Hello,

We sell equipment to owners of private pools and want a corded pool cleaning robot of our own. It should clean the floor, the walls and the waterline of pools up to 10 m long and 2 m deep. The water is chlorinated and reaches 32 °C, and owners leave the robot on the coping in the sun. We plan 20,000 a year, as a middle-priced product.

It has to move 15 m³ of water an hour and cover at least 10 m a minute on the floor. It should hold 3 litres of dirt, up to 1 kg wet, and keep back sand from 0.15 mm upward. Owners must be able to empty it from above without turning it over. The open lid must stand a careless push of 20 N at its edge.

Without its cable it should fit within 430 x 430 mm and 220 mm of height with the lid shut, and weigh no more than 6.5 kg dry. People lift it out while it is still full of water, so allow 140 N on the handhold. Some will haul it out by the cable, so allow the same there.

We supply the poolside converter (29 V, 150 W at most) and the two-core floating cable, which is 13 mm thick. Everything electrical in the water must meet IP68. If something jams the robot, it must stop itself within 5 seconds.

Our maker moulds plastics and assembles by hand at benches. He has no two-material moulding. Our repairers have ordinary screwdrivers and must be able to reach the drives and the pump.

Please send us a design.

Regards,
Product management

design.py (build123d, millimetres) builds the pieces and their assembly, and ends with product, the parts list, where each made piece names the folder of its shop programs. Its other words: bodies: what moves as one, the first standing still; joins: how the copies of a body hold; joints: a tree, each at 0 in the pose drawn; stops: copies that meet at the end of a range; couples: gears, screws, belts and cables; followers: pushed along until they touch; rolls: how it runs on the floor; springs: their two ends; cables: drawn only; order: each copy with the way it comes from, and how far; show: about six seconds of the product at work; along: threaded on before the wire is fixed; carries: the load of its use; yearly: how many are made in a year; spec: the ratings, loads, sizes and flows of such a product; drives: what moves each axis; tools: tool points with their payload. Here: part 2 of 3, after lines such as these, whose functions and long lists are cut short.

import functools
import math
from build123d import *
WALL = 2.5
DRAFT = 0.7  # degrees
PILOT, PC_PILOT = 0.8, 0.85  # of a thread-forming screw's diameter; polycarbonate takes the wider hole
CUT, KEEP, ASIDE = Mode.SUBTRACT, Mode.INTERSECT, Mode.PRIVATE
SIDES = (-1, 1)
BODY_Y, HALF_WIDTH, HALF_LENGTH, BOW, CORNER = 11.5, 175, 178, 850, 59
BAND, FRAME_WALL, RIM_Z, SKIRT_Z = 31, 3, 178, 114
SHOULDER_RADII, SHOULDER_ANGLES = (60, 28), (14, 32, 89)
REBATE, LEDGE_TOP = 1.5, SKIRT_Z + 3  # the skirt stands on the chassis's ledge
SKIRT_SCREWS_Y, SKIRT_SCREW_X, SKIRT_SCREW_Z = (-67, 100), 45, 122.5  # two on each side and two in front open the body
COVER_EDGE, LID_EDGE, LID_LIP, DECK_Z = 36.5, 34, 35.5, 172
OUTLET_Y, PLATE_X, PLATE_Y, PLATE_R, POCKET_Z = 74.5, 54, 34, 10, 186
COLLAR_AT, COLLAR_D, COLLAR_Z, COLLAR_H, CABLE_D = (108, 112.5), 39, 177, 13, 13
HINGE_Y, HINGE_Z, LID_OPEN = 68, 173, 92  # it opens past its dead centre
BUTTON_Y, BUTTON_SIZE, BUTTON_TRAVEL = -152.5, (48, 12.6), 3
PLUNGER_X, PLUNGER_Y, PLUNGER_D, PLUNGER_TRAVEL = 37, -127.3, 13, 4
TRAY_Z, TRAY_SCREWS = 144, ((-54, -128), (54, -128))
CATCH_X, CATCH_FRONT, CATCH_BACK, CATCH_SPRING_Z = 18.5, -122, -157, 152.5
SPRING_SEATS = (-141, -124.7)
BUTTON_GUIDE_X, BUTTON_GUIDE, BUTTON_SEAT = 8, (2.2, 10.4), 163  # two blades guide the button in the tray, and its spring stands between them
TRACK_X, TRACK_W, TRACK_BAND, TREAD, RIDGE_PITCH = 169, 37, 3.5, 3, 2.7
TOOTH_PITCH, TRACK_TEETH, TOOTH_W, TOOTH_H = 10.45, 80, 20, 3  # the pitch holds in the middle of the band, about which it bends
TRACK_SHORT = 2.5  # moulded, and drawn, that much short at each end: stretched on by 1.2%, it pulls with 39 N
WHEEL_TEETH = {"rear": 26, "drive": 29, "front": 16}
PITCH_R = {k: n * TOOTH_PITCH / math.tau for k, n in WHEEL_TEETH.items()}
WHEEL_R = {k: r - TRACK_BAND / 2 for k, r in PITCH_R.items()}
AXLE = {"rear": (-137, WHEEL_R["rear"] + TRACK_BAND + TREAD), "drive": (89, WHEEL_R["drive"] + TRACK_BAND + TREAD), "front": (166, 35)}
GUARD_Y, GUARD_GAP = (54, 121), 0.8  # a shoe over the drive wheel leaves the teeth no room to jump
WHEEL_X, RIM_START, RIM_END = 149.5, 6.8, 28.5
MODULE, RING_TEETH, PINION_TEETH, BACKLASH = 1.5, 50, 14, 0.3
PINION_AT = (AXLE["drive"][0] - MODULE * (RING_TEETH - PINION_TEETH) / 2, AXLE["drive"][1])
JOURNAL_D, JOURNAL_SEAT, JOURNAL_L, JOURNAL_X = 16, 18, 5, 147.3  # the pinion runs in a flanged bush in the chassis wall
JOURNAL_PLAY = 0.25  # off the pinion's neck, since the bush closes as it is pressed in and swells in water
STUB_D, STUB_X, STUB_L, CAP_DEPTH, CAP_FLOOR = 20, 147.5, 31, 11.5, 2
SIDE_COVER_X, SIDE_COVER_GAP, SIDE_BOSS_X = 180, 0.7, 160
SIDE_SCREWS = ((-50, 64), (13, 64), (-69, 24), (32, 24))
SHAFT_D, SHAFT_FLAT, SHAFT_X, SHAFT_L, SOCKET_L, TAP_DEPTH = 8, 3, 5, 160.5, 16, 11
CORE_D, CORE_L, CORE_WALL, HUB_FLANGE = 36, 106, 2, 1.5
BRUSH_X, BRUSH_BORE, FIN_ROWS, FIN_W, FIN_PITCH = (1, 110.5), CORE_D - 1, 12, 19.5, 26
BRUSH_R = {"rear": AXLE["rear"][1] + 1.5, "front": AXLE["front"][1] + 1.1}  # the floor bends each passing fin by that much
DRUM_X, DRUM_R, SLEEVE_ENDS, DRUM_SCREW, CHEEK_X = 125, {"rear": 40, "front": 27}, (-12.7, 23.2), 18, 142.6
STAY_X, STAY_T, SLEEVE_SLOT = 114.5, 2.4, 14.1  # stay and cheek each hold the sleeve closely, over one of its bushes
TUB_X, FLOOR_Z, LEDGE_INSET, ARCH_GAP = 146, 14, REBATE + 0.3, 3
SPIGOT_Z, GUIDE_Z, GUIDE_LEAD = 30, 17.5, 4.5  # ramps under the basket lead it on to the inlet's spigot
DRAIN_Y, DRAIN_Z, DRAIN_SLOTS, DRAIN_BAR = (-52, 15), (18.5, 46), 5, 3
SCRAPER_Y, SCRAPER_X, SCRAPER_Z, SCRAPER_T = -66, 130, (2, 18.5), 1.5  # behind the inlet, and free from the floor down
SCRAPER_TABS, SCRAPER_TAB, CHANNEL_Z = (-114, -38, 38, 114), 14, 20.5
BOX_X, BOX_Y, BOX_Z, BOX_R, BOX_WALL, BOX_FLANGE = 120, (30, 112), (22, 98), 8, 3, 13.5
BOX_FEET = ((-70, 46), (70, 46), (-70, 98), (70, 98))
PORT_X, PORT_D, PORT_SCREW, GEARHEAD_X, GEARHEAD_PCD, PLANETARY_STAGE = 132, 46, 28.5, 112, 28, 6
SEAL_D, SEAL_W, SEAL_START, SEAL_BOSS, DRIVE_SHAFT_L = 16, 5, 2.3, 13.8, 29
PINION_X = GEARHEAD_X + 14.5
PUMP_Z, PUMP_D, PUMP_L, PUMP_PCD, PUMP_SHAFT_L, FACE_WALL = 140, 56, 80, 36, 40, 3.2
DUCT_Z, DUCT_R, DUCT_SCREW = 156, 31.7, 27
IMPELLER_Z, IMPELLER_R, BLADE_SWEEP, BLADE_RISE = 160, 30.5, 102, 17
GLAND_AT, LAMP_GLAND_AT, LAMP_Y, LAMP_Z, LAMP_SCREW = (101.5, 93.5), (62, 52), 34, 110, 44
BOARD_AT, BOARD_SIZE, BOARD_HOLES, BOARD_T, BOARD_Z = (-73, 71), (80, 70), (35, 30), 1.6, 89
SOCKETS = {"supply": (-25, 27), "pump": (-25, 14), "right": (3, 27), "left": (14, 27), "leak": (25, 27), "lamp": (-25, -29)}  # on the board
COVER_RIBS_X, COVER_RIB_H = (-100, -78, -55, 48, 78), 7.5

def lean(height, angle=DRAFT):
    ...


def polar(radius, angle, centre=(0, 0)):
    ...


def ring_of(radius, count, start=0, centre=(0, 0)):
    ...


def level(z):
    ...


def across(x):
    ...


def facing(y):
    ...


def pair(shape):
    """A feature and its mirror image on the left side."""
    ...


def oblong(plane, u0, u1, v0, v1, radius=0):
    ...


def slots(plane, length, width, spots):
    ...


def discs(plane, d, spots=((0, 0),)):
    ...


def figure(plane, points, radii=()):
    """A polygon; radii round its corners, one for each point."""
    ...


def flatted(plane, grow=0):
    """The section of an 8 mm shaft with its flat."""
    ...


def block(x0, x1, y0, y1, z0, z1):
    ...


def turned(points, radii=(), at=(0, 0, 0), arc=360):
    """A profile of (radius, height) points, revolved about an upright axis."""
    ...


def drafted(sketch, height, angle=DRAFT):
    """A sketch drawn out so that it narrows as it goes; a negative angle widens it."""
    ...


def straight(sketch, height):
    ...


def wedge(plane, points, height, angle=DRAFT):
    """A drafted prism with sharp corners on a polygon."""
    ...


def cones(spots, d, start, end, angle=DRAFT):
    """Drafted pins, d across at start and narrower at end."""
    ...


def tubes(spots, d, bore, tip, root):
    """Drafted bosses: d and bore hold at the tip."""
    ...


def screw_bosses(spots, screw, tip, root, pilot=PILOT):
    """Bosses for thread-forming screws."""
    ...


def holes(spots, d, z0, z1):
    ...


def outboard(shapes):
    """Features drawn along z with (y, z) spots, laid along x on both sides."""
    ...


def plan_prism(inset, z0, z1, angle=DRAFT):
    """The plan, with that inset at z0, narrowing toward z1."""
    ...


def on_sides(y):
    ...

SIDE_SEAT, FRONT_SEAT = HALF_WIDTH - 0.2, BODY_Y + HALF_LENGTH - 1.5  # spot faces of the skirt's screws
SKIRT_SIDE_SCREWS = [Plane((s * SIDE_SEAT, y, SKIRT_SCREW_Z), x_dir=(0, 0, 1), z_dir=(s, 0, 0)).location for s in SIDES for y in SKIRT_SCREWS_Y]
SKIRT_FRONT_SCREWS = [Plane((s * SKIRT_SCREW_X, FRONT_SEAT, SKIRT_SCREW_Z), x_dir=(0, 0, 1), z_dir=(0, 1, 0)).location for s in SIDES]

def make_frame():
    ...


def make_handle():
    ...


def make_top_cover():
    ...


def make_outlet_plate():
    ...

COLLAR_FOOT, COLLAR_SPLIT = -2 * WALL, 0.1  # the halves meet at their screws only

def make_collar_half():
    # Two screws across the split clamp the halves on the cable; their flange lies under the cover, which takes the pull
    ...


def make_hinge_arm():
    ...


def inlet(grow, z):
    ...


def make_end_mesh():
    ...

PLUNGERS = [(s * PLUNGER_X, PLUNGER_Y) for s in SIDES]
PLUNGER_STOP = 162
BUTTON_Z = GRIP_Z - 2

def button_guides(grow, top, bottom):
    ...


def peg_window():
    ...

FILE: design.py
def make_latch_tray():
    # Carries catch, button and plungers under the deck
    back, seat = CATCH_BACK - BUTTON_TRAVEL, SPRING_SEATS[0]
    rib = lambda x0, x1, y0, y1, top: wedge(level(TRAY_Z), [(x0, y0), (x1, y0), (x1, y1), (x0, y1)], top - TRAY_Z)
    with BuildPart() as tray:
        extrude(figure(level(TRAY_Z), [(-60, -117), (-60, -138), (-30, back - 1.8), (30, back - 1.8), (60, -138), (60, -117)], [4] * 6), amount=-WALL)
        add([rib(-22, 22, back - 1.7, back + 0.1, TRAY_Z + 5), rib(-22, 22, CATCH_FRONT - 0.25, CATCH_FRONT + 1.8, TRAY_Z + 5)])  # the catch's stops
        add(pair(rib(CATCH_X + 1.2, CATCH_X + 3.2, back - 1, CATCH_FRONT + 1, TRAY_Z + 5.5)))
        add(pair(rib(24.5, 26.7, BUTTON_Y - 4, BUTTON_Y + 4, BUTTON_Z - BUTTON_TRAVEL)))
        loft([oblong(level(TRAY_Z), -6, 6, seat - 2.6, seat), oblong(level(CATCH_SPRING_Z + 4.5), -5, 5, seat - 2.3, seat - 0.16)], ruled=True)
        add(peg_window(), mode=CUT)
        extrude(discs(facing(seat - 1), 3.6, [(0, CATCH_SPRING_Z)]), amount=-3.5)
        add(tubes(PLUNGERS, 13.5, 9.5, PLUNGER_STOP - 2 - PLUNGER_TRAVEL, TRAY_Z))
        add(tubes([(0, BUTTON_Y)], 5.4, 2.6, TRAY_Z + 5, TRAY_Z))
        add([holes(TRAY_SCREWS, 3.9, TRAY_Z - WALL, TRAY_Z), *button_guides(0.15, TRAY_Z, TRAY_Z - WALL)], mode=CUT)
    return tray.part


PLUNGER_H = DECK_Z + PLUNGER_TRAVEL - PLUNGER_STOP


def make_plunger():
    r = PLUNGER_D / 2
    with BuildPart() as plunger:
        add(turned([(4.7, -2), (r + 1.3, -2), (r + 1.3, 0), (r + 0.1, 0), (r - 0.1, PLUNGER_H), (0, PLUNGER_H), (0, PLUNGER_H - 2), (4.5, PLUNGER_H - 2)], (0, 0, 0, 0, 0.8)))
    return plunger.part


# wire, outer diameter, active coils, free and fitted length
CATCH_SPRING = (0.6, 7, 7, 19.5, round(SPRING_SEATS[1] - SPRING_SEATS[0], 1))
BUTTON_SPRING = (0.5, 7, 7, 24, BUTTON_SEAT - TRAY_Z)
PLUNGER_SPRING = (0.6, 8, 11, 38, PLUNGER_STOP + PLUNGER_H - 2 - TRAY_Z)


def coil(wire, outer, coils, free, fitted):
    with BuildPart() as spring:
        extrude(discs(Plane.XY, outer), amount=fitted)
        Hole(outer / 2 - wire)
    return spring.part


def make_catch_spring():
    return coil(*CATCH_SPRING)


def make_button_spring():
    return coil(*BUTTON_SPRING)


def make_plunger_spring():
    return coil(*PLUNGER_SPRING)


# ---------------------------------------------------------------- chassis

ARCH_R = {end: r + ARCH_GAP for end, r in BRUSH_R.items()}
FOOT_Z, FOOT_T = BOX_Z[0] - 1.5, 3
FLOAT_POSTS_Y = (-85, 118)
DRUM_SCREWS = {end: ring_of(DRUM_SCREW, 4, 0, AXLE[end])[:3] for end in ("rear", "front")}


def tub_side(z):
    return TUB_X - (SKIRT_Z - z) * lean(1)


def tub_profile(depth, top):
    """The floor, rising over both brushes, drawn right across the body."""
    floor = FLOOR_Z + depth
    with BuildSketch(across(-200)) as sketch:
        with BuildLine():
            feet, tips = [], []
            for end, way, slope in (("rear", -1, 10), ("front", 1, 20)):
                a, b, c = (polar(ARCH_R[end] + depth, 90 + way * (90 - t), AXLE[end]) for t in (2, 45, 90 - slope))
                feet.append((a[0] - way * lean(a[1] - floor, 2), floor))
                far = (c[0] + way * 60, c[1] + lean(60, slope))
                tips.append((far[0], top))
                Line(feet[-1], a)
                ThreePointArc(a, b, c)
                Polyline(c, far, tips[-1])
            Line(*feet)
            Line(*tips)
        make_face()
    return straight(sketch.sketch, 400)


@functools.cache
def tub(depth, top):
    with BuildPart() as part:
        add(plan_prism(LEDGE_INSET + depth - lean(top - LEDGE_TOP), top, 0))
        add(tub_profile(depth, 140), mode=KEEP)
        extrude(figure(facing(250), [(s * (tub_side(z) - depth), z) for s, z in ((-1, 0), (1, 0), (1, 140), (-1, 140))]), amount=500, mode=KEEP)
    return part.part


def towers(depth):
    """Screw wells under the motor unit and niches under the front lugs, which open downward, depth under their outside."""
    x, y = SKIRT_SCREW_X, FRONT_SEAT - 17 + depth
    niche = wedge(level(LEDGE_TOP - depth), [(x - 7 + depth, y), (x + 7 - depth, y), (x + 7 - depth, 200), (x - 7 + depth, 200)], -60, -DRAFT)
    return cones(BOX_FEET, 13.5 - 2 * depth, FOOT_Z - depth * FOOT_T / WALL, 5, -DRAFT) + pair(niche)


def skirt_lugs():
    """Lugs on the ledge, close inside the skirt."""
    with BuildPart() as lug:
        extrude(oblong(level(LEDGE_TOP), -8, 8, -3.6, 3.6), amount=SKIRT_SCREW_Z + 3.5 - LEDGE_TOP, taper=DRAFT)
        fillet(lug.edges().filter_by(Axis.X).group_by(Axis.Z)[-1], 3.2)
    with BuildPart() as lugs:
        with Locations(*[(s * (SIDE_SEAT - 7), y) for s in SIDES for y in SKIRT_SCREWS_Y], *[Location((s * SKIRT_SCREW_X, FRONT_SEAT - 7), 90) for s in SIDES]):
            add(lug.part)
        add(plan_prism(FRAME_WALL + 0.05, LEDGE_TOP, LEDGE_TOP + 12, 90 - SHOULDER_ANGLES[-1]), mode=KEEP)
    return lugs.part


def lug_holes(places, reach=1):
    """The screw's hole in a lug, and the window that cores it out below."""
    low = LEDGE_TOP - SKIRT_SCREW_Z
    window = [(low, -1.8), (-3.1, -1.8), (-3.1, 1.8), (low, 1.8)]
    cutters = [turned([(0, -13.5), (1.3, -13.5), (1.4, -2), (1.4, reach), (0, reach)]), wedge(level(-2), window, -13.2) + wedge(level(-2), window, reach + 2, 0)]
    return [place * cutter for place in places for cutter in cutters]


def guard():
    """A hollow shoe under the right ledge, close over the track where it lies on the drive wheel."""
    (rear, front), gap, low = GUARD_Y, TRACK_BAND + TREAD + GUARD_GAP, SKIRT_Z - 13
    start, end = TUB_X - 1.5, HALF_WIDTH - 4
    over_track = lambda a, b: Plane.YZ.location * Solid.make_loft([loop(a, start - 1).wire(), loop(b, end + 1).wire()], ruled=True)
    with BuildPart() as pocket:
        add(wedge(across(TUB_X), [(rear + 3.4, SKIRT_Z - 0.1), (rear + 4, low + 10.5), (rear + 18.6, low + 2.4), (front - 3, low + 2.4), (front - 3, SKIRT_Z - 0.1)], 30, -DRAFT))
        add(over_track(gap + 2.4, gap + 2), mode=CUT)
    with BuildPart() as shoe:
        add(wedge(across(start), [(rear, LEDGE_TOP - 0.5), (rear + 2, low + 9), (rear + 18, low), (front, low), (front, LEDGE_TOP - 0.5)], end - start))
        add(over_track(gap - 0.1, gap + 0.25), mode=CUT)
    return shoe.part, pocket.part


def cheek_edge(end):
    return BODY_Y + (-1 if end == "rear" else 1) * 155


def sleeve_slot(end):
    """The slot that a bearing housing's sleeve slides up: a wide mouth, and a close fit at the axle."""
    (y, z), r = AXLE[end], SLEEVE_SLOT / 2
    side = [(10, -20), (r + lean(2), -2), (r - lean(7.3), 7.3)]
    outline = [(y + u, z + v) for u, v in side] + [(y - u, z + v) for u, v in side[::-1]]
    return straight(figure(across(STAY_X - 5), outline, (0, 0, 6.9, 6.9)), 45)


def cheek(end):
    """The plate that carries a bearing housing, which slides up into its slot."""
    (y, z), way = AXLE[end], -1 if end == "rear" else 1
    edge, root = cheek_edge(end), y - way * (ARCH_R[end] + 1.5)
    outline = [(root, z - 14), (y + way * 21, z - 14), (y + way * 25, z + 2), (y + way * 19, z + 22), (edge, z + 22), (edge + way, SKIRT_Z), (root, SKIRT_Z)]
    section = [(CHEEK_X + lean(z), 0), (tub_side(0), 0), (TUB_X, SKIRT_Z), (CHEEK_X - lean(SKIRT_Z - z), SKIRT_Z)]
    with BuildPart() as plate:
        extrude(figure(across(135), outline, (0, 6, 15, 8)), amount=20)
        extrude(figure(facing(250), section), amount=500, mode=KEEP)
        add(tub_profile(WALL / 2, 140), mode=CUT)
        add(sleeve_slot(end), mode=CUT)
    return plate.part


def stay(end):
    """A forked web from the wall of the arch, which takes the track's pull at the inner end of a bearing housing."""
    (y, z), way = AXLE[end], -1 if end == "rear" else 1
    nose, root, inner, outer = y + way * 17, y - way * (ARCH_R[end] + 1.5), STAY_X - STAY_T / 2, STAY_X + STAY_T / 2
    with BuildPart() as plate:
        add(wedge(level(z - 5), [(inner, root), (outer, root), (outer, nose), (inner, nose)], ARCH_R[end] + 20, -DRAFT))
        add(tub_profile(WALL / 2, 140), mode=CUT)
        add(plan_prism(LEDGE_INSET + 0.1, LEDGE_TOP, 0), mode=KEEP)
        add(sleeve_slot(end), mode=CUT)
    return plate.part


def side_openings(reach=10):
    """Drain slots, pinion hole and the screw holes of the bearing housings, through the right wall."""
    pitch = (DRAIN_Y[1] - DRAIN_Y[0] + DRAIN_BAR) / DRAIN_SLOTS
    drains = [oblong(across(140), DRAIN_Y[0] + k * pitch, DRAIN_Y[0] + (k + 1) * pitch - DRAIN_BAR, *DRAIN_Z, 2) for k in range(DRAIN_SLOTS)]
    screws = [discs(across(140), 3.9, [spot]) for spot in DRUM_SCREWS["rear"] + DRUM_SCREWS["front"]]
    return [straight(opening, reach) for opening in (*drains, discs(across(140), JOURNAL_SEAT, [PINION_AT]), *screws)]


def scraper_slot(grow, top):
    x, y = SCRAPER_X + 0.3 + grow, SCRAPER_T / 2 + 0.06 + grow
    return wedge(level(FLOOR_Z), [(-x, SCRAPER_Y - y), (x, SCRAPER_Y - y), (x, SCRAPER_Y + y), (-x, SCRAPER_Y + y)], top - FLOOR_Z)


def bush_keys(grow):
    """Three keys under the wheel bush's flange."""
    return [Rot(0, 0, 120 * k) * block(STUB_D / 2 + 0.15 - grow, STUB_D / 2 + 2.9 + 2 * grow, -2 - grow, 2 + grow, -1.9 - grow, 0) for k in range(3)]


def make_chassis():
    wall_x, stub_end, (shoe, shoe_pocket) = tub_side(AXLE["drive"][1]) - 1.2, STUB_X + STUB_L, guard()
    with BuildPart() as wells:
        add(towers(0))
        add(tub(WALL / 2, LEDGE_TOP), mode=KEEP)
    with BuildPart() as spigot:
        extrude(inlet(-0.2, FLOOR_Z + WALL), amount=SPIGOT_Z - FLOOR_Z - WALL, taper=DRAFT)
        chamfer(spigot.edges().group_by(Axis.Z)[-1], 1.1)
    with BuildPart() as chassis:
        add(plan_prism(LEDGE_INSET, LEDGE_TOP, SKIRT_Z))
        add(pair(straight(figure(facing(250), [(TUB_X, SKIRT_Z), (180, SKIRT_Z + lean(180 - TUB_X)), (180, 100), (TUB_X, 100)]), 500)), mode=CUT)
        add([tub(0, LEDGE_TOP), *pair(shoe)])
        add([tub(WALL, LEDGE_TOP + 1), *pair(shoe_pocket)], mode=CUT)
        add([plate for end in ("rear", "front") for plate in pair(cheek(end)) + pair(stay(end))])
        y = AXLE["drive"][0] + 5  # a rib behind each stub axle
        add(pair(wedge(level(FLOOR_Z + WALL / 2), [(134, y - 1.4), (143.8, y - 1.4), (143.8, y + 1.4), (134, y + 1.4)], 66)))
        for y in (SKIRT_SCREWS_Y[0] - 6, SKIRT_SCREWS_Y[0] + 6):  # gussets under the rear lugs
            add(pair(Solid.make_loft([oblong(across(x), y - half, y + half, z, SKIRT_Z + 1).wire() for x, half, z in ((TUB_X - 1, 1.1, SKIRT_Z - 11), (HALF_WIDTH - 5, 0.75, SKIRT_Z))], ruled=True)))
        add(wells.part)
        add(towers(WALL), mode=CUT)
        add([skirt_lugs(), *tubes([spot for y in FLOAT_POSTS_Y for spot in on_sides(y)], 8, 4.4, LEDGE_TOP + 16, LEDGE_TOP)])
        add([holes(BOX_FEET, 3.9, FOOT_Z - FOOT_T, FOOT_Z), *lug_holes(SKIRT_SIDE_SCREWS + SKIRT_FRONT_SCREWS)], mode=CUT)
        add([spigot.part, scraper_slot(2, CHANNEL_Z)])
        extrude(inlet(-2.3, FLOOR_Z), amount=SPIGOT_Z - FLOOR_Z, taper=DRAFT, mode=CUT)
        add([scraper_slot(0, SCRAPER_Z[1]), *[block(x - SCRAPER_TAB / 2 - 0.2, x + SCRAPER_TAB / 2 + 0.2, SCRAPER_Y - SCRAPER_T / 2, SCRAPER_Y + SCRAPER_T / 2, SCRAPER_Z[1] - 0.5, CHANNEL_Z) for x in SCRAPER_TABS]], mode=CUT)
        r = STUB_D / 2
        stub = turned([(r - 2.3 - lean(STUB_L), wall_x), (r + 3, wall_x), (r + 2.9, STUB_X), (r, STUB_X), (r - lean(STUB_L), stub_end), (r - 2.2, stub_end)])
        stub = Pos(*AXLE["drive"]) * (stub - [Pos(0, 0, STUB_X) * key for key in bush_keys(0.15)])
        add(outboard([stub, *screw_bosses([AXLE["drive"]], 3.5, stub_end - CAP_DEPTH, wall_x), *cones([PINION_AT], JOURNAL_SEAT + 6, JOURNAL_X, wall_x, -DRAFT)]))
        add(outboard([screw_bosses([spot], 3.5, SIDE_BOSS_X, tub_side(spot[1]) - 1.2)[0] for spot in SIDE_SCREWS]))
        add([cutter for opening in side_openings() for cutter in pair(opening)], mode=CUT)
    return chassis.part


def drain_flap_outline():
    return [(DRAIN_Y[0] - 8, FLOOR_Z), (DRAIN_Y[1] + 8, FLOOR_Z), (DRAIN_Y[1] + 8, SIDE_SCREWS[0][1] + 9), (DRAIN_Y[0] - 8, SIDE_SCREWS[0][1] + 9)]


DRAIN_FLAP_T, DRAIN_FLAP_HOLE = 1.5, 7


def make_drain_flap():
    with BuildPart() as flap:
        extrude(figure(Plane.XY, drain_flap_outline(), [5] * 4), amount=DRAIN_FLAP_T)
        add(holes(SIDE_SCREWS[:2], DRAIN_FLAP_HOLE, 0, DRAIN_FLAP_T), mode=CUT)
    return flap.part


def scraper_outline():
    """A strip with barbed tabs, which are pulled up through the channel in the floor."""
    (edge, back), half = SCRAPER_Z, SCRAPER_TAB / 2
    tab = [(half, back), (half, CHANNEL_Z), (half + 1.4, CHANNEL_Z), (half + 1.4, CHANNEL_Z + 1), (half - 1.5, CHANNEL_Z + 4)]
    tab += [(-u, z) for u, z in tab[::-1]]
    return [(-SCRAPER_X, edge), (SCRAPER_X, edge), (SCRAPER_X, back), *[(x + u, z) for x in SCRAPER_TABS[::-1] for u, z in tab], (-SCRAPER_X, back)]


def make_scraper():
    with BuildPart() as strip:
        extrude(figure(Plane.XY, scraper_outline()), amount=SCRAPER_T)
    return strip.part


FLOAT_X, FLOAT_L, FLOAT_H = (-24, 14), 244, 33.4
FLOAT_Y = sum(FLOAT_POSTS_Y) / 2


def make_float():
    with BuildPart() as foam:
        extrude(oblong(Plane.XY, *FLOAT_X, -FLOAT_L / 2, FLOAT_L / 2, 10), amount=FLOAT_H, taper=1.5)
        add(cones([(0, y - FLOAT_Y) for y in FLOAT_POSTS_Y], 8.7, 0, FLOAT_H, -1.5), mode=CUT)
        for y in SKIRT_SCREWS_Y:  # room for the lugs
            extrude(oblong(Plane.XY, 1.5, 20, y - FLOAT_Y - 4.6, y - FLOAT_Y + 4.6), amount=10.5, taper=1.5, mode=CUT)
    return foam.part


# ---------------------------------------------------------------- tracks and wheels; z of a wheel points outboard

ROUND_TRIP = ("rear", "drive", "front", "drive")
BEND_AT = {wheel: (y + way * TRACK_SHORT, z) for (wheel, (y, z)), way in zip(AXLE.items(), (1, 0, -1))}  # the centres of the moulded loop


def track_angles():
    """The outward direction of each straight run, in degrees."""
    angles = []
    for a, b in zip(ROUND_TRIP, ROUND_TRIP[1:] + ROUND_TRIP[:1]):
        span = Vector(BEND_AT[b]) - Vector(BEND_AT[a])
        angles.append(math.degrees(math.atan2(span.Y, span.X) - math.acos((WHEEL_R[a] - WHEEL_R[b]) / span.length)))
    return angles


def track_runs(grow=0):
    """Each straight run with the wrap that follows it: start, end, wheel, angle, wrap."""
    angles = track_angles()
    for k, angle in enumerate(angles):
        a, b = ROUND_TRIP[k], ROUND_TRIP[(k + 1) % 4]
        yield polar(WHEEL_R[a] + grow, angle, BEND_AT[a]), polar(WHEEL_R[b] + grow, angle, BEND_AT[b]), b, angle, (angles[(k + 1) % 4] - angle) % 360


def loop(grow, z):
    """The inside of the track, or a line parallel to it."""
    with BuildSketch(level(z)) as sketch:
        with BuildLine():
            for start, end, wheel, angle, wrap in track_runs(grow):
                Line(start, end)
                CenterArc(BEND_AT[wheel], WHEEL_R[wheel] + grow, angle, wrap)
        make_face()
    return sketch.sketch


def along_track(first, step):
    """Places round the inside of the track, counted in teeth along the middle of its band: point, outward angle, and the wheel that it lies on."""
    runs = list(track_runs())
    length = sum(math.dist(a, b) + math.radians(wrap) * PITCH_R[wheel] for a, b, wheel, _, wrap in runs)
    for k in range(TRACK_TEETH // step):
        left = (first + k * step) * length / TRACK_TEETH
        for a, b, wheel, angle, wrap in runs:
            if left < math.dist(a, b):
                yield polar(left, angle + 90, a), angle, None
                break
            left -= math.dist(a, b)
            turn = math.degrees(left / PITCH_R[wheel])
            if turn < wrap:
                yield polar(WHEEL_R[wheel], angle + turn, BEND_AT[wheel]), angle + turn, wheel
                break
            left -= math.radians(wrap) * PITCH_R[wheel]


def wheel_phase(wheel):
    """The angle at which a tooth of that wheel stands between two of the track's."""
    angles = [angle for _, angle, on in along_track(0.5, 1) if on == wheel]
    return angles[len(angles) // 2]


def make_track():
    half = TRACK_W / 2
    with BuildPart() as tooth:
        extrude(figure(level(-TOOTH_W / 2), [(1, -3.3), (1, 3.3), (-TOOTH_H, 2.1), (-TOOTH_H, -2.1)]), amount=TOOTH_W)
    with BuildPart() as rib:
        loft([oblong(across(TRACK_BAND - 1), -4.4, 4.4, 0.1 - half, half - 0.1), oblong(across(TRACK_BAND + 1.8), -3.7, 3.7, 2.4 - half, half - 2.4)], ruled=True)
        for y in (-RIDGE_PITCH, 0, RIDGE_PITCH):
            loft([oblong(across(TRACK_BAND + 1.8), y - 0.85, y + 0.85, 2.6 - half, half - 2.6), oblong(across(TRACK_BAND + TREAD), y - 0.6, y + 0.6, 4.5 - half, half - 4.5)], ruled=True)
    with BuildPart() as track:
        extrude(loop(TRACK_BAND, -half), amount=TRACK_W)
        extrude(loop(0, -half), amount=TRACK_W, mode=CUT)
        with Locations(*[Location(point, angle) for point, angle, _ in along_track(0, 1)]):
            add(tooth.part)
        with Locations(*[Location(point, angle) for point, angle, _ in along_track(0.5, 2)]):
            add(rib.part)
    return track.part


RIM_T, FLANGE_T = 2.3, 2.2


def rim_radius(wheel):
    return WHEEL_R[wheel] - TOOTH_H - 0.4


def rim(wheel, web):
    """Flange, rim and the teeth that drive the track."""
    r, root, start = WHEEL_R[wheel], rim_radius(wheel), RIM_START + FLANGE_T
    inner = root - RIM_T
    with BuildPart() as part:
        add(turned([(inner + lean(web - RIM_START), RIM_START), (r, RIM_START), (r, start), (root + lean(RIM_END - start), start), (root, RIM_END), (inner + lean(RIM_END - web), RIM_END), (inner, web)]))
        with PolarLocations(0, WHEEL_TEETH[wheel]):
            add(wedge(level(start), [(root - 0.8, -1.8), (r - 0.1, -1.45), (r - 0.1, 1.45), (root - 0.8, 1.8)], RIM_END - start))
    return part.part


def gear_outline(teeth, inner, outer, thicker, z):
    """Involute teeth of 20 degrees between two radii, thicker than half a pitch by thicker."""
    pitch, involute = MODULE * teeth / 2, lambda a: math.tan(a) - a
    base = pitch * math.cos(math.radians(20))
    half = lambda r: math.degrees((math.pi * MODULE / 2 + thicker) / (2 * pitch) + involute(math.radians(20)) - involute(math.acos(min(base / r, 1))))
    flank = (max(inner, base), (max(inner, base) + outer) / 2, outer)
    edges = []
    for k in range(teeth):
        at = lambda r, side, n=k: (*polar(r, 360 * n / teeth + side * half(r)), z)
        edges += [Edge.make_three_point_arc(*(at(r, side) for r in flank)) for side in SIDES]
        edges += [Edge.make_line(at(outer, -1), at(outer, 1)), Edge.make_line(at(inner, 1), at(inner, -1, k + 1))]
        edges += [Edge.make_line(at(inner, side), at(base, side)) for side in SIDES if inner < base]
    return Wire(edges)


def gear(teeth, inner, outer, thicker, z0, z1):
    """A drafted gear that has these sizes halfway up."""
    d = lean(z1 - z0) / 2
    return Solid.make_loft([gear_outline(teeth, inner + e, outer + e, thicker + 2.2 * e, z) for e, z in ((d, z0), (-d, z1))], ruled=True)


DRIVE_WEB, HUB_L, WHEEL_HUB_R, BUSH_R, BUSH_FLANGE = 14.5, 28.8, 14, STUB_D / 2 + 1.8, 1.8


def make_drive_wheel():
    # Wheel with a ribbed web and a ring gear inside its rim
    pitch, root, face = MODULE * RING_TEETH / 2, rim_radius("drive"), DRIVE_WEB + WALL
    with BuildPart() as wheel:
        add(rim("drive", face))
        add(turned([(0, 0), (root, 0), (root + 0.1, RIM_START), (root - 1, RIM_START + 1), (root - 1, face), (0, face)]))
        add(gear(RING_TEETH, pitch - 1, pitch + 1.25 * MODULE, BACKLASH / 2, 0, DRIVE_WEB), mode=CUT)
        add(turned([(0, 0), (WHEEL_HUB_R, 0), (WHEEL_HUB_R + lean(DRIVE_WEB), DRIVE_WEB), (WHEEL_HUB_R, HUB_L), (0, HUB_L)]))
        with PolarLocations(0, 8, 22.5):
            add(wedge(level(face), [(BUSH_R + 1, -0.9), (root - 1, -0.9), (root - 1, 0.9), (BUSH_R + 1, 0.9)], 6))
        add(holes(ring_of(26, 4), 16, DRIVE_WEB, face), mode=CUT)
        add(cones([(0, 0)], 2 * BUSH_R + 0.2, 0, HUB_L), mode=CUT)
    return wheel.part


def make_wheel_bush():
    # Sits fast on the stub, centred by six crush ribs, keyed to the shoulder and clamped by the cap; the wheel runs on it, so the chassis takes no wear
    stub, bore, taper = STUB_D / 2, STUB_D / 2 + 0.15, lean(STUB_L)
    with BuildPart() as bush:
        add(turned([(bore, 0), (BUSH_R + 2, 0), (BUSH_R + 2, BUSH_FLANGE), (BUSH_R, BUSH_FLANGE), (BUSH_R - lean(STUB_L - BUSH_FLANGE - 0.5), STUB_L - 0.5), (BUSH_R - 0.7, STUB_L), (bore - taper, STUB_L)]))
        with PolarLocations(0, 6, 25):
            add(turned([(bore + 0.3, 0), (stub - lean(3), 3), (stub - taper, STUB_L), (bore + 0.3 - taper, STUB_L)], arc=10))
        add(bush_keys(0))
    return bush.part


def make_wheel_cap():
    # Its cup reaches into the stub, down to the screw boss, and the side cover's well nests in it
    floor = CAP_FLOOR - CAP_DEPTH
    with BuildPart() as cap:
        add(turned([(1.95, -CAP_DEPTH), (6.7, -CAP_DEPTH), (7.2, 0.5 - CAP_DEPTH), (7.2 + lean(CAP_DEPTH), 0), (15, 0), (15, 2.2), (5.75, 2.2), (5.6, floor), (1.95, floor)]))
    return cap.part


def socket(z0, z1, play=0.03, angle=DRAFT):
    """A drafted pocket for the end of a flatted shaft, which enters at z0."""
    return Solid.make_loft([flatted(level(z0), play + lean(z1 - z0, angle)).wire(), flatted(level(z1), play).wire()], ruled=True)


PINION_SOCKET = GEARHEAD_X + DRIVE_SHAFT_L - PINION_X
PINION_TEETH_Z = (WHEEL_X - PINION_X, WHEEL_X + DRIVE_WEB - 1 - PINION_X)


def make_pinion():
    # Its neck is the journal, close beside the teeth
    pitch, (start, end), web, neck = MODULE * PINION_TEETH / 2, PINION_TEETH_Z, PINION_SOCKET, (JOURNAL_D - JOURNAL_PLAY) / 2
    with BuildPart() as pinion:
        add(turned([(0, 0), (6.2, 0), (6.4, web - 1), (neck, web + 0.6), (neck, start), (0, start)]))
        add(gear(PINION_TEETH, pitch - 1.25 * MODULE, pitch + MODULE, -BACKLASH / 2, start, end))
        add([socket(0, web, 0, 0.55), holes([(0, 0)], 4.4, web, end), *cones([(0, 0)], 11, end, web + WALL)], mode=CUT)
    return pinion.part


def free_wheel(wheel, windows):
    root = rim_radius(wheel)
    with BuildPart() as part:
        add(rim(wheel, SOCKET_L))
        extrude(discs(level(SOCKET_L), 2 * root - 2), amount=WALL)
        add(cones([(0, 0)], 13, SOCKET_L, 0))
        with PolarLocations(0, 6, 30):
            add(wedge(level(SOCKET_L), [(5.5, -0.9), (root - 1, -0.9), (root - 1, 0.9), (5.5, 0.9)], RIM_START + 1 - SOCKET_L))
        add([socket(0, SOCKET_L), holes([(0, 0)], 4.4, SOCKET_L, RIM_END), holes(ring_of(root * 0.62, 6), windows, SOCKET_L, RIM_END)], mode=CUT)
    return part.part


def make_idler():
    return free_wheel("rear", 17)


def make_front_pulley():
    return free_wheel("front", 6)


SIDE_COVER_T = 6.5
HUB_WELL_X = STUB_X + STUB_L - CAP_DEPTH + CAP_FLOOR


def side_cover_wells(depth):
    """Four over the bosses of the wall, and a thinner one in the drive wheel's cap."""
    share, top = depth / WALL, SIDE_COVER_T + depth - 1
    hub = cones([AXLE["drive"]], 10.8 - 3.2 * share, HUB_WELL_X + CAP_FLOOR * share - SIDE_COVER_X, top, -DRAFT)
    return cones(SIDE_SCREWS, 12.4 - 2 * depth, SIDE_BOSS_X - SIDE_COVER_X + depth, top, -DRAFT) + hub


def side_cover():
    # Fills the track's loop and keeps its teeth on the wheels
    with BuildPart() as cover:
        loft([loop(-SIDE_COVER_GAP - inset, z) for inset, z in ((0, 0), (0.1, SIDE_COVER_T - 2), (2.1, SIDE_COVER_T))], ruled=True)
        loft([loop(-SIDE_COVER_GAP - inset, z) for inset, z in ((2.2, 0), (2.5, SIDE_COVER_T - WALL))], ruled=True, mode=CUT)
        for wheel, axle in BEND_AT.items():
            r = WHEEL_R[wheel] - 8
            add(turned([(r - 3, SIDE_COVER_T), (r - 2.2, SIDE_COVER_T - 0.8), (r - 0.8, SIDE_COVER_T - 0.8), (r, SIDE_COVER_T)], at=(*axle, 0)), mode=CUT)
        add(side_cover_wells(0))
        for spot in SIDE_SCREWS[:2]:  # sleeves that clamp the drain flap
            root, tip = SIDE_BOSS_X - SIDE_COVER_X, tub_side(spot[1]) + DRAIN_FLAP_T - 0.2 - SIDE_COVER_X
            add(tubes([spot], 12.4 - 2 * lean(root - tip), 8.1, tip, root))
        add(side_cover_wells(WALL) + [holes([*SIDE_SCREWS, AXLE["drive"]], 3.9, -30, 0)], mode=CUT)
    return cover.part


def make_right_side_cover():
    return side_cover()


def make_left_side_cover():
    with BuildPart() as cover:
        add(mirror(side_cover(), Plane.XY, mode=ASIDE))
    return cover.part


# ---------------------------------------------------------------- brush rollers

BEARING_D, BEARING_L = 10, 5.5


def bearing_housing(drum):
    (inner, outer), boss, seat = SLEEVE_ENDS, CHEEK_X - DRUM_X, BEARING_L - 1
    r = BEARING_D / 2 - 0.045
    with BuildPart() as housing:
        add(turned([(0, 0), (drum - 0.2, 0), (drum, boss - 0.8), (drum - 1.9, boss - 0.8), (drum - 2.4, 2.3), (0, 2.3)], (0, 2.5)))
        add(turned([(0, inner), (6.9, inner), (7.2, 0), (6.9, outer), (0, outer)]))
        add([screw_bosses([(u, v)], 3.5, boss - lean(v), 2)[0] for u, v in ring_of(DRUM_SCREW, 4)[:3]])
        with PolarLocations(0, 4, 45):
            add(wedge(level(2), [(6, -0.8), (drum - 1, -0.8), (drum - 1, 0.8), (6, 0.8)], 8))
        add(turned([(0, inner), (r + 0.3, inner), (r, inner + 1.6), (r, inner + seat), (r - 0.1, inner + seat), (r - 0.4, 1), (r - 0.1, outer - seat), (r, outer - seat), (r, outer - 1.6), (r + 0.3, outer), (0, outer)]), mode=CUT)
    return housing.part


def make_rear_bearing_housing():
    return bearing_housing(DRUM_R["rear"])


def make_front_bearing_housing():
    return bearing_housing(DRUM_R["front"])


def make_roller_shaft():
    r = SHAFT_D / 2
    with BuildPart() as shaft:
        add(turned([(0, 0), (r - 0.5, 0), (r, 0.5), (r, SHAFT_L - 0.5), (r - 0.5, SHAFT_L), (0, SHAFT_L)]))
        add([block(SHAFT_FLAT, r, -r, r, 0, CORE_L), block(SHAFT_FLAT, r, -r, r, SHAFT_L - SOCKET_L, SHAFT_L)], mode=CUT)
        add([holes([(0, 0)], 4, 0, TAP_DEPTH), holes([(0, 0)], 3.3, 0, TAP_DEPTH + 3), holes([(0, 0)], 4, SHAFT_L - TAP_DEPTH, SHAFT_L), holes([(0, 0)], 3.3, SHAFT_L - TAP_DEPTH - 3, SHAFT_L)], mode=CUT)
    return shaft.part


def make_roller_tube():
    with BuildPart() as tube:
        extrude(discs(Plane.XY, CORE_D), amount=CORE_L - 2 * HUB_FLANGE)
        Hole(CORE_D / 2 - CORE_WALL)
    return tube.part


def make_roller_hub():
    # Cemented into each end of a tube, which floods through its holes
    r, end = CORE_D / 2 - CORE_WALL - 0.03, 9
    with BuildPart() as hub:
        add(turned([(0, 0), (CORE_D / 2, 0), (CORE_D / 2, HUB_FLANGE), (r, HUB_FLANGE), (r - 0.09, end - 0.5), (r - 0.5, end), (r - 1.9, end), (r - 2, 2.2), (6.3, 2.2), (6.2, end), (0, end)]))
        add([socket(end, 0), holes(ring_of(10.2, 4, 45), 6, 0, 2.2)], mode=CUT)
    return hub.part


def brush(radius):
    """A soft sleeve with rows of fins, every other row shifted by half a pitch."""
    start, end = BRUSH_X
    gap, outer = FIN_PITCH - FIN_W, BRUSH_BORE / 2 + 2.5
    rows = ([(gap / 2 + k * FIN_PITCH, gap / 2 + k * FIN_PITCH + FIN_W) for k in range(4)] + [(4 * FIN_PITCH + 1, end)], [(max(k * FIN_PITCH - FIN_W / 2, start), min(k * FIN_PITCH + FIN_W / 2, end)) for k in range(5)])
    fin = [(outer - 1, -0.85), (radius, -0.5), (radius, 0.5), (outer - 1, 0.85)]
    with BuildPart() as sleeve:
        add(turned([(BRUSH_BORE / 2, start), (outer, start), (outer, end), (BRUSH_BORE / 2, end)]))
        for k, row in enumerate(rows):
            with PolarLocations(0, FIN_ROWS // 2, k * 360 / FIN_ROWS):
                add([straight(figure(level(a), fin), b - a) for a, b in row])
    return sleeve.part


def make_rear_brush():
    return brush(BRUSH_R["rear"])


def make_front_brush():
    return brush(BRUSH_R["front"])


# ---------------------------------------------------------------- sealed motor unit

BOX_TOP = BOX_Z[1] + BOX_WALL
BOX_SCREW_OUT = 9.4
BOX_SCREWS = [(x, y) for x in (-75, -25, 25, 75) for y in (BOX_Y[0] - BOX_SCREW_OUT, BOX_Y[1] + BOX_SCREW_OUT)]
BOX_SCREWS += [polar(BOX_R + BOX_SCREW_OUT, math.degrees(math.atan2(t, s)), (s * (BOX_X - BOX_R), y - t * BOX_R)) for s in SIDES for t, y in zip(SIDES, BOX_Y)]
END_SCREWS = [(s * (BOX_X + BOX_SCREW_OUT), sum(BOX_Y) / 2) for s in SIDES]  # over the ports, so their bosses stand up into sockets in the cover
END_BOSS_Z = BOX_TOP + COVER_RIB_H - WALL
COVER_POSTS = ring_of(14, 2, -21, COLLAR_AT)
PORT_SCREWS = ring_of(PORT_SCREW, 4, 45, PINION_AT)

GROOVE_W, GROOVE_DEPTH = 4, 2.35  # for a 3 mm O-ring cord
PUMP_AT = (0, OUTLET_Y)
DUCT_SCREWS = ring_of(DUCT_SCREW, 3, 90, PUMP_AT)
LAMP_SCREWS = [(s * LAMP_SCREW, LAMP_Y) for s in SIDES]
BOARD_SCREWS = [(BOARD_AT[0] + s * BOARD_HOLES[0], BOARD_AT[1] + t * BOARD_HOLES[1]) for s in SIDES for t in SIDES]


def box_outline(grow, z):
    return oblong(level(z), -BOX_X - grow, BOX_X + grow, BOX_Y[0] - grow, BOX_Y[1] + grow, BOX_R + grow)


def box_body(depth):
    return drafted(box_outline(-depth, BOX_Z[1]), BOX_Z[0] + depth - BOX_Z[1])


def port_bore():
    r = PORT_D / 2
    return turned([(0, BOX_X - 8), (r - 1.5, BOX_X - 8), (r - 1.4, BOX_X), (r - 0.1, BOX_X), (r + 0.05, PORT_X - 0.6), (r + 0.6, PORT_X), (0, PORT_X)], at=(*PINION_AT, 0))


def make_motor_box():
    (bottom, top), pilot = BOX_Z, round(PC_PILOT * 3.5, 1)
    with BuildPart() as box:
        add(box_body(0))
        loft([box_outline(BOX_FLANGE, top), box_outline(BOX_FLANGE, top - 2.7), box_outline(6.2, top - 2.9), box_outline(6.1, top - 4.7), box_outline(-1, top - 4.9)], ruled=True)
        add(screw_bosses(BOX_SCREWS, 3.5, top - 12, top - 1, PC_PILOT))
        add(cones(END_SCREWS, 7.4, top, END_BOSS_Z))
        add(outboard(cones([PINION_AT], PORT_D + 5, PORT_X, BOX_X - 2, -DRAFT)))
        add(outboard(cones(PORT_SCREWS, 7, PORT_X, BOX_X - 2, -DRAFT)))
        add(box_body(BOX_WALL), mode=CUT)
        add(straight(box_outline(GROOVE_W, top) - box_outline(0, top), -GROOVE_DEPTH), mode=CUT)
        add(cones(BOX_SCREWS, pilot, top, top - 13) + cones(END_SCREWS, pilot, END_BOSS_Z, top - 4), mode=CUT)
        add(outboard([port_bore(), *cones(PORT_SCREWS, pilot, PORT_X, BOX_X + 0.3)]), mode=CUT)
        add(cones(BOX_FEET, 7.6, bottom + 1, bottom - 1.5) + cones(BOX_FEET, 7.6, bottom + 1, bottom + 12.5))
        add(cones(BOX_FEET, pilot, bottom - 1.5, bottom + 10), mode=CUT)
    return box.part


def seal_boss():
    """On a motor's face at z = 0: the outside of the boss, and its bore for the pilot and two 8 x 16 x 5 lip seals."""
    r, lip = SEAL_D / 2, SEAL_START + 2 * SEAL_W
    return cones([(0, 0)], SEAL_D + 5, 1, SEAL_BOSS)[0], turned([(0, 0), (r + 0.4, 0), (r + 0.04, 0.4), (r + 0.04 - lean(lip), lip), (4.5, lip), (4.5, SEAL_BOSS), (0, SEAL_BOSS)])


def make_drive_housing():
    """Carries a gearmotor and its seals, and plugs into the end of the box."""
    r, flange, step = PORT_D / 2, PORT_X - GEARHEAD_X, BOX_X + 3.2 - GEARHEAD_X
    boss, bore = seal_boss()
    with BuildPart() as housing:
        extrude(oblong(level(flange), -26.5, 26.5, -26.5, 26.5, 7), amount=3)
        add(turned([(0, 0), (r - 2.3, 0), (r - 1.7, 0.6), (r - 1.6, step), (r - 0.2, step), (r - 0.08, flange), (0, flange)]))
        add(turned([(0, FACE_WALL), (r - 4.5, FACE_WALL), (r - 4.3, step + 2.3), (r - 3, step + 2.3), (r - 2.8, flange + 3), (0, flange + 3)]), mode=CUT)
        add(boss)
        add([bore, holes(ring_of(GEARHEAD_PCD / 2, 4), 3.3, 0, FACE_WALL), holes(ring_of(PORT_SCREW, 4, 45), 3.9, flange, flange + 3)], mode=CUT)
    return housing.part


def turret(depth):
    outer = PUMP_D / 2 + 3.8 - depth
    return turned([(0, BOX_Z[1]), (outer + lean(PUMP_Z - BOX_Z[1]), BOX_Z[1]), (outer, PUMP_Z + FACE_WALL * (1 - depth / BOX_WALL)), (0, PUMP_Z + FACE_WALL * (1 - depth / BOX_WALL))], at=(*PUMP_AT, 0))


def cover_post(spot):
    """The collar rests on two of these until the top is lowered over it."""
    height = COLLAR_Z + COLLAR_FOOT - BOX_TOP
    return [wedge(Plane((*spot, BOX_TOP + height)), [(-u, -v), (u, -v), (u, v), (-u, v)], -height, -DRAFT) for u, v in ((3.5, 0.6), (0.6, 3.5))]


def make_box_cover():
    rim_z, (boss, bore), over_cord = BOX_Z[1], seal_boss(), GROOVE_W / 2
    with BuildPart() as cover:
        extrude(box_outline(BOX_FLANGE, rim_z), amount=BOX_WALL)
        add(drafted(box_outline(BOX_FLANGE, BOX_TOP), 4) - drafted(box_outline(BOX_FLANGE - 1.6, BOX_TOP), 4, -DRAFT))
        add(holes(BOX_SCREWS, 9, BOX_TOP, BOX_TOP + 5), mode=CUT)
        add(straight(box_outline(-BOX_WALL - 0.3, rim_z) - box_outline(-BOX_WALL - 1.9, rim_z), -2) - holes([GLAND_AT], 36, rim_z - 2, rim_z))  # locating lip, with room for a socket on the gland's nut
        add(drafted(box_outline(over_cord + 1.2, BOX_TOP), COVER_RIB_H) - drafted(box_outline(over_cord - 1.2, BOX_TOP), COVER_RIB_H, -DRAFT))  # holds the O-ring down between the screws
        add([wedge(level(BOX_TOP), [(x - 1.1, BOX_Y[0] - over_cord), (x + 1.1, BOX_Y[0] - over_cord), (x + 1.1, BOX_Y[1] + over_cord), (x - 1.1, BOX_Y[1] + over_cord)], COVER_RIB_H) for x in COVER_RIBS_X])  # against the water's pressure
        add([turret(0), Pos(*PUMP_AT, PUMP_Z) * boss, *[rib for spot in COVER_POSTS for rib in cover_post(spot)], *cones(END_SCREWS, 13.2, rim_z, END_BOSS_Z + WALL)])
        add(screw_bosses(DUCT_SCREWS, 3.5, DUCT_Z, PUMP_Z + FACE_WALL, PC_PILOT) + screw_bosses(LAMP_SCREWS, 2.9, LAMP_Z, BOX_TOP, PC_PILOT) + screw_bosses(BOARD_SCREWS, 2.9, BOARD_Z, rim_z, PC_PILOT))
        add([turret(BOX_WALL), Pos(*PUMP_AT, PUMP_Z) * bore, *cones(END_SCREWS, 8, rim_z, END_BOSS_Z)], mode=CUT)
        add([holes(ring_of(PUMP_PCD / 2, 4, 45, PUMP_AT), 4.4, PUMP_Z, PUMP_Z + FACE_WALL), holes(BOX_SCREWS + END_SCREWS, 3.9, rim_z, END_BOSS_Z + WALL)], mode=CUT)
        add([holes([GLAND_AT], 20.3, rim_z, BOX_TOP), holes([LAMP_GLAND_AT], 12.3, rim_z, BOX_TOP)], mode=CUT)  # M20 and M12 cable glands
    return cover.part


DUCT_H = POCKET_Z - WALL - 0.3 - DUCT_Z


def make_pump_duct():
    with BuildPart() as duct:
        add(turned([(DUCT_R - 0.2, 0), (DUCT_R + 5, 0), (DUCT_R + 5, 2.2), (DUCT_R + 2.6, 2.2), (DUCT_R + 2.25, DUCT_H), (DUCT_R + 0.15, DUCT_H)]))
        with PolarLocations(0, 3, 90):
            add(straight(figure(Plane.XY, [(DUCT_SCREW - 4.5, -4.5), (DUCT_R + 1, -6), (DUCT_R + 1, 6), (DUCT_SCREW - 4.5, 4.5)], (4, 0, 0, 4)), WALL))
        add(holes(ring_of(DUCT_SCREW, 3, 90), 3.9, 0, WALL), mode=CUT)
    return duct.part


IMPELLER_SOCKET, BLADE_FOOT, BLADE_T = PUMP_Z + PUMP_SHAFT_L - IMPELLER_Z, 4.5, 2.2


def helical(inner, outer, below, above, extra=0):
    """A slice of a screw surface, from below to above the middle of a blade."""
    sections = []
    for k in range(7):
        angle = -extra + (BLADE_SWEEP + 2 * extra) * k / 6
        z = BLADE_FOOT + BLADE_RISE * angle / BLADE_SWEEP
        sections.append(Wire.make_polygon([(*polar(r, angle), z + rise) for r, rise in ((inner, -below), (outer, -below), (outer, above), (inner, above))]))
    return Solid.make_loft(sections)


def make_impeller():
    top, middle = IMPELLER_SOCKET + 6, BLADE_FOOT + BLADE_RISE / 2
    with BuildPart() as impeller:
        add(turned([(0, 0), (6.5, 0), (6.5 + lean(middle), middle), (6.5, top), (0, top)]))
        with PolarLocations(0, 3):
            add(helical(5.8, IMPELLER_R, BLADE_T / 2, BLADE_T / 2))
        add([socket(0, IMPELLER_SOCKET), holes([(0, 0)], 4.4, 0, top), *cones([(0, 0)], 9.2, top, IMPELLER_SOCKET + 3)], mode=CUT)
    return impeller.part


def make_control_board():
    with BuildPart() as board:
        extrude(oblong(Plane.XY, -BOARD_SIZE[0] / 2, BOARD_SIZE[0] / 2, -BOARD_SIZE[1] / 2, BOARD_SIZE[1] / 2, 3), amount=BOARD_T)
        add(holes([(s * BOARD_HOLES[0], t * BOARD_HOLES[1]) for s in SIDES for t in SIDES], 3.2, 0, BOARD_T), mode=CUT)
        add(holes([(SOCKETS[name][0], SOCKETS[name][1] + s * 1.98) for name in ("supply", "pump") for s in SIDES], 1.7, 0, BOARD_T), mode=CUT)  # JST VH pins
    return board.part


# ---------------------------------------------------------------- bought parts

def motor_shaft(start, end, flat):
    """An 8 h9 stainless shaft with a flat, tapped M4 in its end."""
    with BuildPart() as shaft:
        add(turned([(0, start), (SHAFT_D / 2, start), (SHAFT_D / 2, end - 0.5), (SHAFT_D / 2 - 0.5, end), (0, end)]))
        add([block(SHAFT_FLAT, 5, -5, 5, end - flat, end), holes([(0, 0)], 4, end - TAP_DEPTH, end)], mode=CUT)
    return shaft.part


GEARHEAD_L, MOTOR_L, MOTOR_R, SUN_R = 27, 50, 18, 2.6
MOTOR_END = -GEARHEAD_L - MOTOR_L


def planets(z0, z1):
    return holes(ring_of(SUN_R * PLANETARY_STAGE / 2, 3), SUN_R * (PLANETARY_STAGE - 2) - 0.2, z0, z1)


def make_gearhead_case():
    ring = SUN_R * (PLANETARY_STAGE - 1)
    with BuildPart() as case:
        add(turned([(3, -GEARHEAD_L), (MOTOR_R, -GEARHEAD_L), (MOTOR_R, 0), (SEAL_D / 2 - 0.02, 0), (SEAL_D / 2 - 0.02, 2), (4.03, 2), (4.03, -8), (ring, -8), (ring, -25), (3, -25)]))
        add(holes(ring_of(GEARHEAD_PCD / 2, 4), 3, -7, 0), mode=CUT)
    return case.part


def make_first_carrier():
    with BuildPart() as carrier:
        add([planets(-24.8, -19.5), holes([(0, 0)], 24, -19.5, -17.5), holes([(0, 0)], 2 * SUN_R, -17.5, -11.2)])
    return carrier.part


def make_output_carrier():
    with BuildPart() as carrier:
        add([planets(-17.3, -11), holes([(0, 0)], 24, -11, -8.1), motor_shaft(-9, DRIVE_SHAFT_L, PINION_SOCKET)])
    return carrier.part


def make_drive_motor():
    front = -GEARHEAD_L
    with BuildPart() as can:
        add(turned([(1.6, MOTOR_END), (MOTOR_R, MOTOR_END), (MOTOR_R, front), (1.6, front), (1.6, front - 4), (12, front - 4), (12, MOTOR_END + 4), (1.6, MOTOR_END + 4)], (0, 1.5)))
        add([block(s * 9 - 0.3, s * 9 + 0.3, -1.5, 1.5, MOTOR_END - 3, MOTOR_END) for s in SIDES])  # terminals
    return can.part


def make_drive_rotor():
    """Shaft, commutator, armature and the first sun."""
    steps = ((1.57, MOTOR_END, -24.8), (4, MOTOR_END + 4.2, MOTOR_END + 12), (11.5, MOTOR_END + 13, -GEARHEAD_L - 4.2), (SUN_R, -24.8, -19.7))
    with BuildPart() as rotor:
        add([holes([(0, 0)], 2 * r, z0, z1) for r, z0, z1 in steps])
    return rotor.part


def make_pump_motor():
    """With its two 608 bearings."""
    r = PUMP_D / 2
    with BuildPart() as can:
        add(turned([(4.03, -PUMP_L), (r, -PUMP_L), (r, 0), (SEAL_D / 2 - 0.02, 0), (SEAL_D / 2 - 0.02, 2), (4.03, 2), (4.03, -10), (19, -10), (19, 8 - PUMP_L), (4.03, 8 - PUMP_L)], (0, 2, 1)))
        add(holes(ring_of(PUMP_PCD / 2, 4, 45), 4, -9, 0), mode=CUT)
        add([block(-2, 2, s * 14 - 0.4, s * 14 + 0.4, -PUMP_L - 4, -PUMP_L) for s in SIDES])  # terminals
    return can.part


def make_pump_potting():
    # Poured round the motor in the upturned cover, it carries its heat to the wetted turret
    with BuildPart() as potting:
        add(turret(BOX_WALL) & block(-50, 50, 0, 150, BOX_Z[1] + 1, PUMP_Z - 1))
        add(holes([PUMP_AT], PUMP_D, BOX_Z[1], PUMP_Z), mode=CUT)
    return potting.part


def make_pump_rotor():
    with BuildPart() as rotor:
        add([motor_shaft(-PUMP_L, PUMP_SHAFT_L, IMPELLER_SOCKET), holes([(0, 0)], 18, 8.2 - PUMP_L, 20 - PUMP_L), holes([(0, 0)], 37, 21 - PUMP_L, -10.2)])
    return rotor.part


def make_shaft_seal():
    r = SEAL_D / 2 + 0.1  # its rubber case is sold that much over size
    with BuildPart() as seal:
        add(turned([(5, 0), (r, 0), (r, SEAL_W), (r - 1, SEAL_W), (r - 1, 1.2), (5.5, 1.2), (5.2, SEAL_W), (4.6, SEAL_W), (SHAFT_D / 2 - 0.15, SEAL_W - 1.2)]))
    return seal.part


def o_ring(bore, cord):
    with BuildPart() as ring:
        Torus((bore + cord) / 2, cord / 2)
    return ring.part


def make_port_o_ring():
    return o_ring(42.5, 2)


def make_knob_o_ring():
    return o_ring(12, 1.5)


def make_box_o_ring():
    path = box_outline(GROOVE_W / 2, 0).wire()
    with BuildPart() as ring:
        sweep(discs(Plane(path @ 0, z_dir=path % 0), 3), path)
    return ring.part


def flanged_bush(bore, seat, length, flange):
    r = seat / 2
    with BuildPart() as bush:
        add(turned([(bore / 2 + 0.04, 1), (flange / 2, 1), (flange / 2, 0), (r, 0), (r, 0.3 - length), (r - 0.3, -length), (bore / 2 + 0.04, -length)]))
    return bush.part


def make_plain_bearing():
    return flanged_bush(SHAFT_D, BEARING_D, BEARING_L - 1, 15)


def make_pinion_bearing():
    return flanged_bush(JOURNAL_D, JOURNAL_SEAT + 0.08, JOURNAL_L, 24)  # sold that much over size


def gland(thread, flats, height, cable):  # its sealing washer and insert are left off
    with BuildPart() as body:
        with BuildSketch():
            RegularPolygon(flats / 2, 6, major_radius=False)
        extrude(amount=4)
        add(turned([(0, -9), (thread / 2, -9), (thread / 2, 6), (flats / 2, 6), (flats / 2, height), (0, height)], (0, 0, 0, 0, flats / 5)))
        add(holes([(0, 0)], cable, -9, height), mode=CUT)
    return body.part


def lock_nut(thread, flats):
    with BuildPart() as nut:
        with BuildSketch():
            RegularPolygon(flats / 2, 6, major_radius=False)
            Circle(thread / 2, mode=CUT)
        extrude(amount=-4.5)
    return nut.part


def make_cable_gland():
    return gland(20, 24, 22, CABLE_D)


def make_lamp_gland():
    return gland(12, 15, 16, 4)


def make_cable_gland_nut():
    return lock_nut(20, 26)


def make_lamp_gland_nut():
    return lock_nut(12, 17)


def make_lamp():
    with BuildPart() as lamp:
        extrude(slots(Plane.XY, 2 * LAMP_SCREW + 10, 10, [(0, 0)]), amount=2)
        extrude(oblong(Plane.XY, -38, 38, -6, 5, 2), amount=10)
        add(holes([(s * LAMP_SCREW, 0) for s in SIDES], 3.3, 0, 2), mode=CUT)
    return lamp.part


PLUG_HEIGHTS = {"power": 16.5, "signal": 9.8}  # JST VH and XH, mated


def plug_and_socket(width, depth, height):
    with BuildPart() as plug:
        Box(depth, width, height, align=(Align.CENTER, Align.CENTER, Align.MIN))
        add(block(depth / 2, depth / 2 + 1, -1.5, 1.5, height / 2, height))  # key and latch
    return plug.part


def make_power_plug():
    return plug_and_socket(7.9, 8.5, PLUG_HEIGHTS["power"])


def make_signal_plug():
    return plug_and_socket(7.4, 5.7, PLUG_HEIGHTS["signal"])


def make_leak_probe():
    with BuildPart() as probe:
        extrude(oblong(Plane.XY, -10, 10, -6, 6, 1), amount=5)
    return probe.part


def make_desiccant():
    with BuildPart() as sachet:
        extrude(oblong(Plane.XY, -20, 20, -10, 10, 2), amount=8)
        fillet(sachet.edges().group_by(Axis.Z)[-1], 1.8)
    return sachet.part


def make_cable_plug():
    with BuildPart() as plug:
        add(turned([(0, -34), (7, -34), (7, -28), (8.5, -28), (8.5, -12), (7.2, 0), (0, 0)]))
    return plug.part


def pan_screw(d, length, head, height, point):
    with BuildPart() as screw:
        add(turned([(0, -length), (d / 10 if point else d / 2.6, -length), (d / 2, (0.8 if point else 0.12) * d - length), (d / 2, 0), (head / 2, 0), (head / 2, height), (0, height)], (0, 0, 0, 0, 0, height / 2)))
        add([block(-0.45 * d, 0.45 * d, -0.1 * d, 0.1 * d, height / 2, height), block(-0.1 * d, 0.1 * d, -0.45 * d, 0.45 * d, height / 2, height)], mode=CUT)
    return screw.part


def tapping_screw(d, length):
    return pan_screw(d, length, round(1.9 * d, 1), round(0.83 * d, 1), True)


def make_screw():
    return tapping_screw(3.5, 13)


def make_small_screw():
    return tapping_screw(2.9, 9.5)


def make_shaft_screw():
    return pan_screw(4, 10, 8, 3.1, False)


def make_gearhead_screw():
    return pan_screw(3, 8, 5.6, 2.4, False)


def make_pump_screw():
    return pan_screw(4, 10, 8, 3.1, False)


def make_washer():
    with BuildPart() as washer:
        extrude(discs(Plane.XY, 12), amount=1)
        Hole(2.15)
    return washer.part


def dowel(d, length):  # its three raised grooves are left off
    with BuildPart() as pin:
        extrude(discs(Plane.XY, d), amount=length)
        chamfer(pin.edges().filter_by(GeomType.CIRCLE), d / 10)
    return pin.part


def make_hinge_pin():
    return dowel(4, 32)


def make_flap_pin():
    return dowel(2, 18)


# ---------------------------------------------------------------- assembly

def on_side(side, x, spot, angle=0):
    """On the left (-1) or right (1), with z outboard; angle is about +x."""
    return Plane((side * x, *spot), x_dir=(0, *polar(1, angle)), z_dir=(side, 0, 0)).location


def down_at(spot, z):
    return Location((*spot, z))


def up_at(spot, z):
    return Location((*spot, z), (180, 0, 0))


def on_tub(side):
    """A flat piece against the drafted side wall."""
    return Plane((side * (tub_side(0) + DRAIN_FLAP_T * (side < 0)), 0, 0), x_dir=(0, 1, 0), z_dir=(1, 0, -side * lean(1))).location


def on_board(spot, z=BOARD_T):
    return BOARD_PLACE * Location((*spot, z))


def at(place, x=0, y=0, z=0):
    return [round(v, 2) for v in (place * Location((x, y, z))).position]


HINGE = Location((0, HINGE_Y, HINGE_Z))
LID_PLACE = HINGE * Rotation(-LID_OPEN, 0, 0) * HINGE.inverse()
ARM_PLACE = HINGE * Rotation(90 - LID_OPEN, 0, 0)
BOARD_PLACE = Location((*BOARD_AT, BOARD_Z), (0, 180, 0))  # parts hang down
PUMP_PLACE = down_at(PUMP_AT, PUMP_Z)
PHASE = {wheel: wheel_phase(wheel) for wheel in AXLE}
PINION_PHASE = 180 + PHASE["drive"] * RING_TEETH / PINION_TEETH
ROLLERS = [(end, side) for end in ("rear", "front") for side in SIDES]
PLUG_AT = (70, 197, 128)

if __name__ == "__main__":
    screw, small_screw, shaft_screw, washer, pinion_bearing = make_screw(), make_small_screw(), make_shaft_screw(), make_washer(), make_pinion_bearing()
    collar, arm, hinge_pin, flap_pin, plunger, plunger_spring = make_collar_half(), make_hinge_arm(), make_hinge_pin(), make_flap_pin(), make_plunger(), make_plunger_spring()
    end_mesh, drain_flap, foam, track = make_end_mesh(), make_drain_flap(), make_float(), make_track()
    wheel, bush, cap, pinion, idler, pulley = make_drive_wheel(), make_wheel_bush(), make_wheel_cap(), make_pinion(), make_idler(), make_front_pulley()
    rear_drum, front_drum, hub = make_rear_bearing_housing(), make_front_bearing_housing(), make_roller_hub()
    bearing, shaft, tube, rear_brush, front_brush = make_plain_bearing(), make_roller_shaft(), make_roller_tube(), make_rear_brush(), make_front_brush()
    housing, seal, port_ring, gearhead_screw, pump_screw = make_drive_housing(), make_shaft_seal(), make_port_o_ring(), make_gearhead_screw(), make_pump_screw()
    can, rotor, case, first, output = make_drive_motor(), make_drive_rotor(), make_gearhead_case(), make_first_carrier(), make_output_carrier()
    power_plug, signal_plug = make_power_plug(), make_signal_plug()
    assembly = Compound(children=[
        Location() * make_chassis(),  # Chassis-1
        Location() * make_frame(),  # Frame-1
        Location() * make_handle(),  # Handle-1
        Location() * make_top_cover(),  # Top cover-1
        Location() * make_outlet_plate(),  # Outlet plate-1
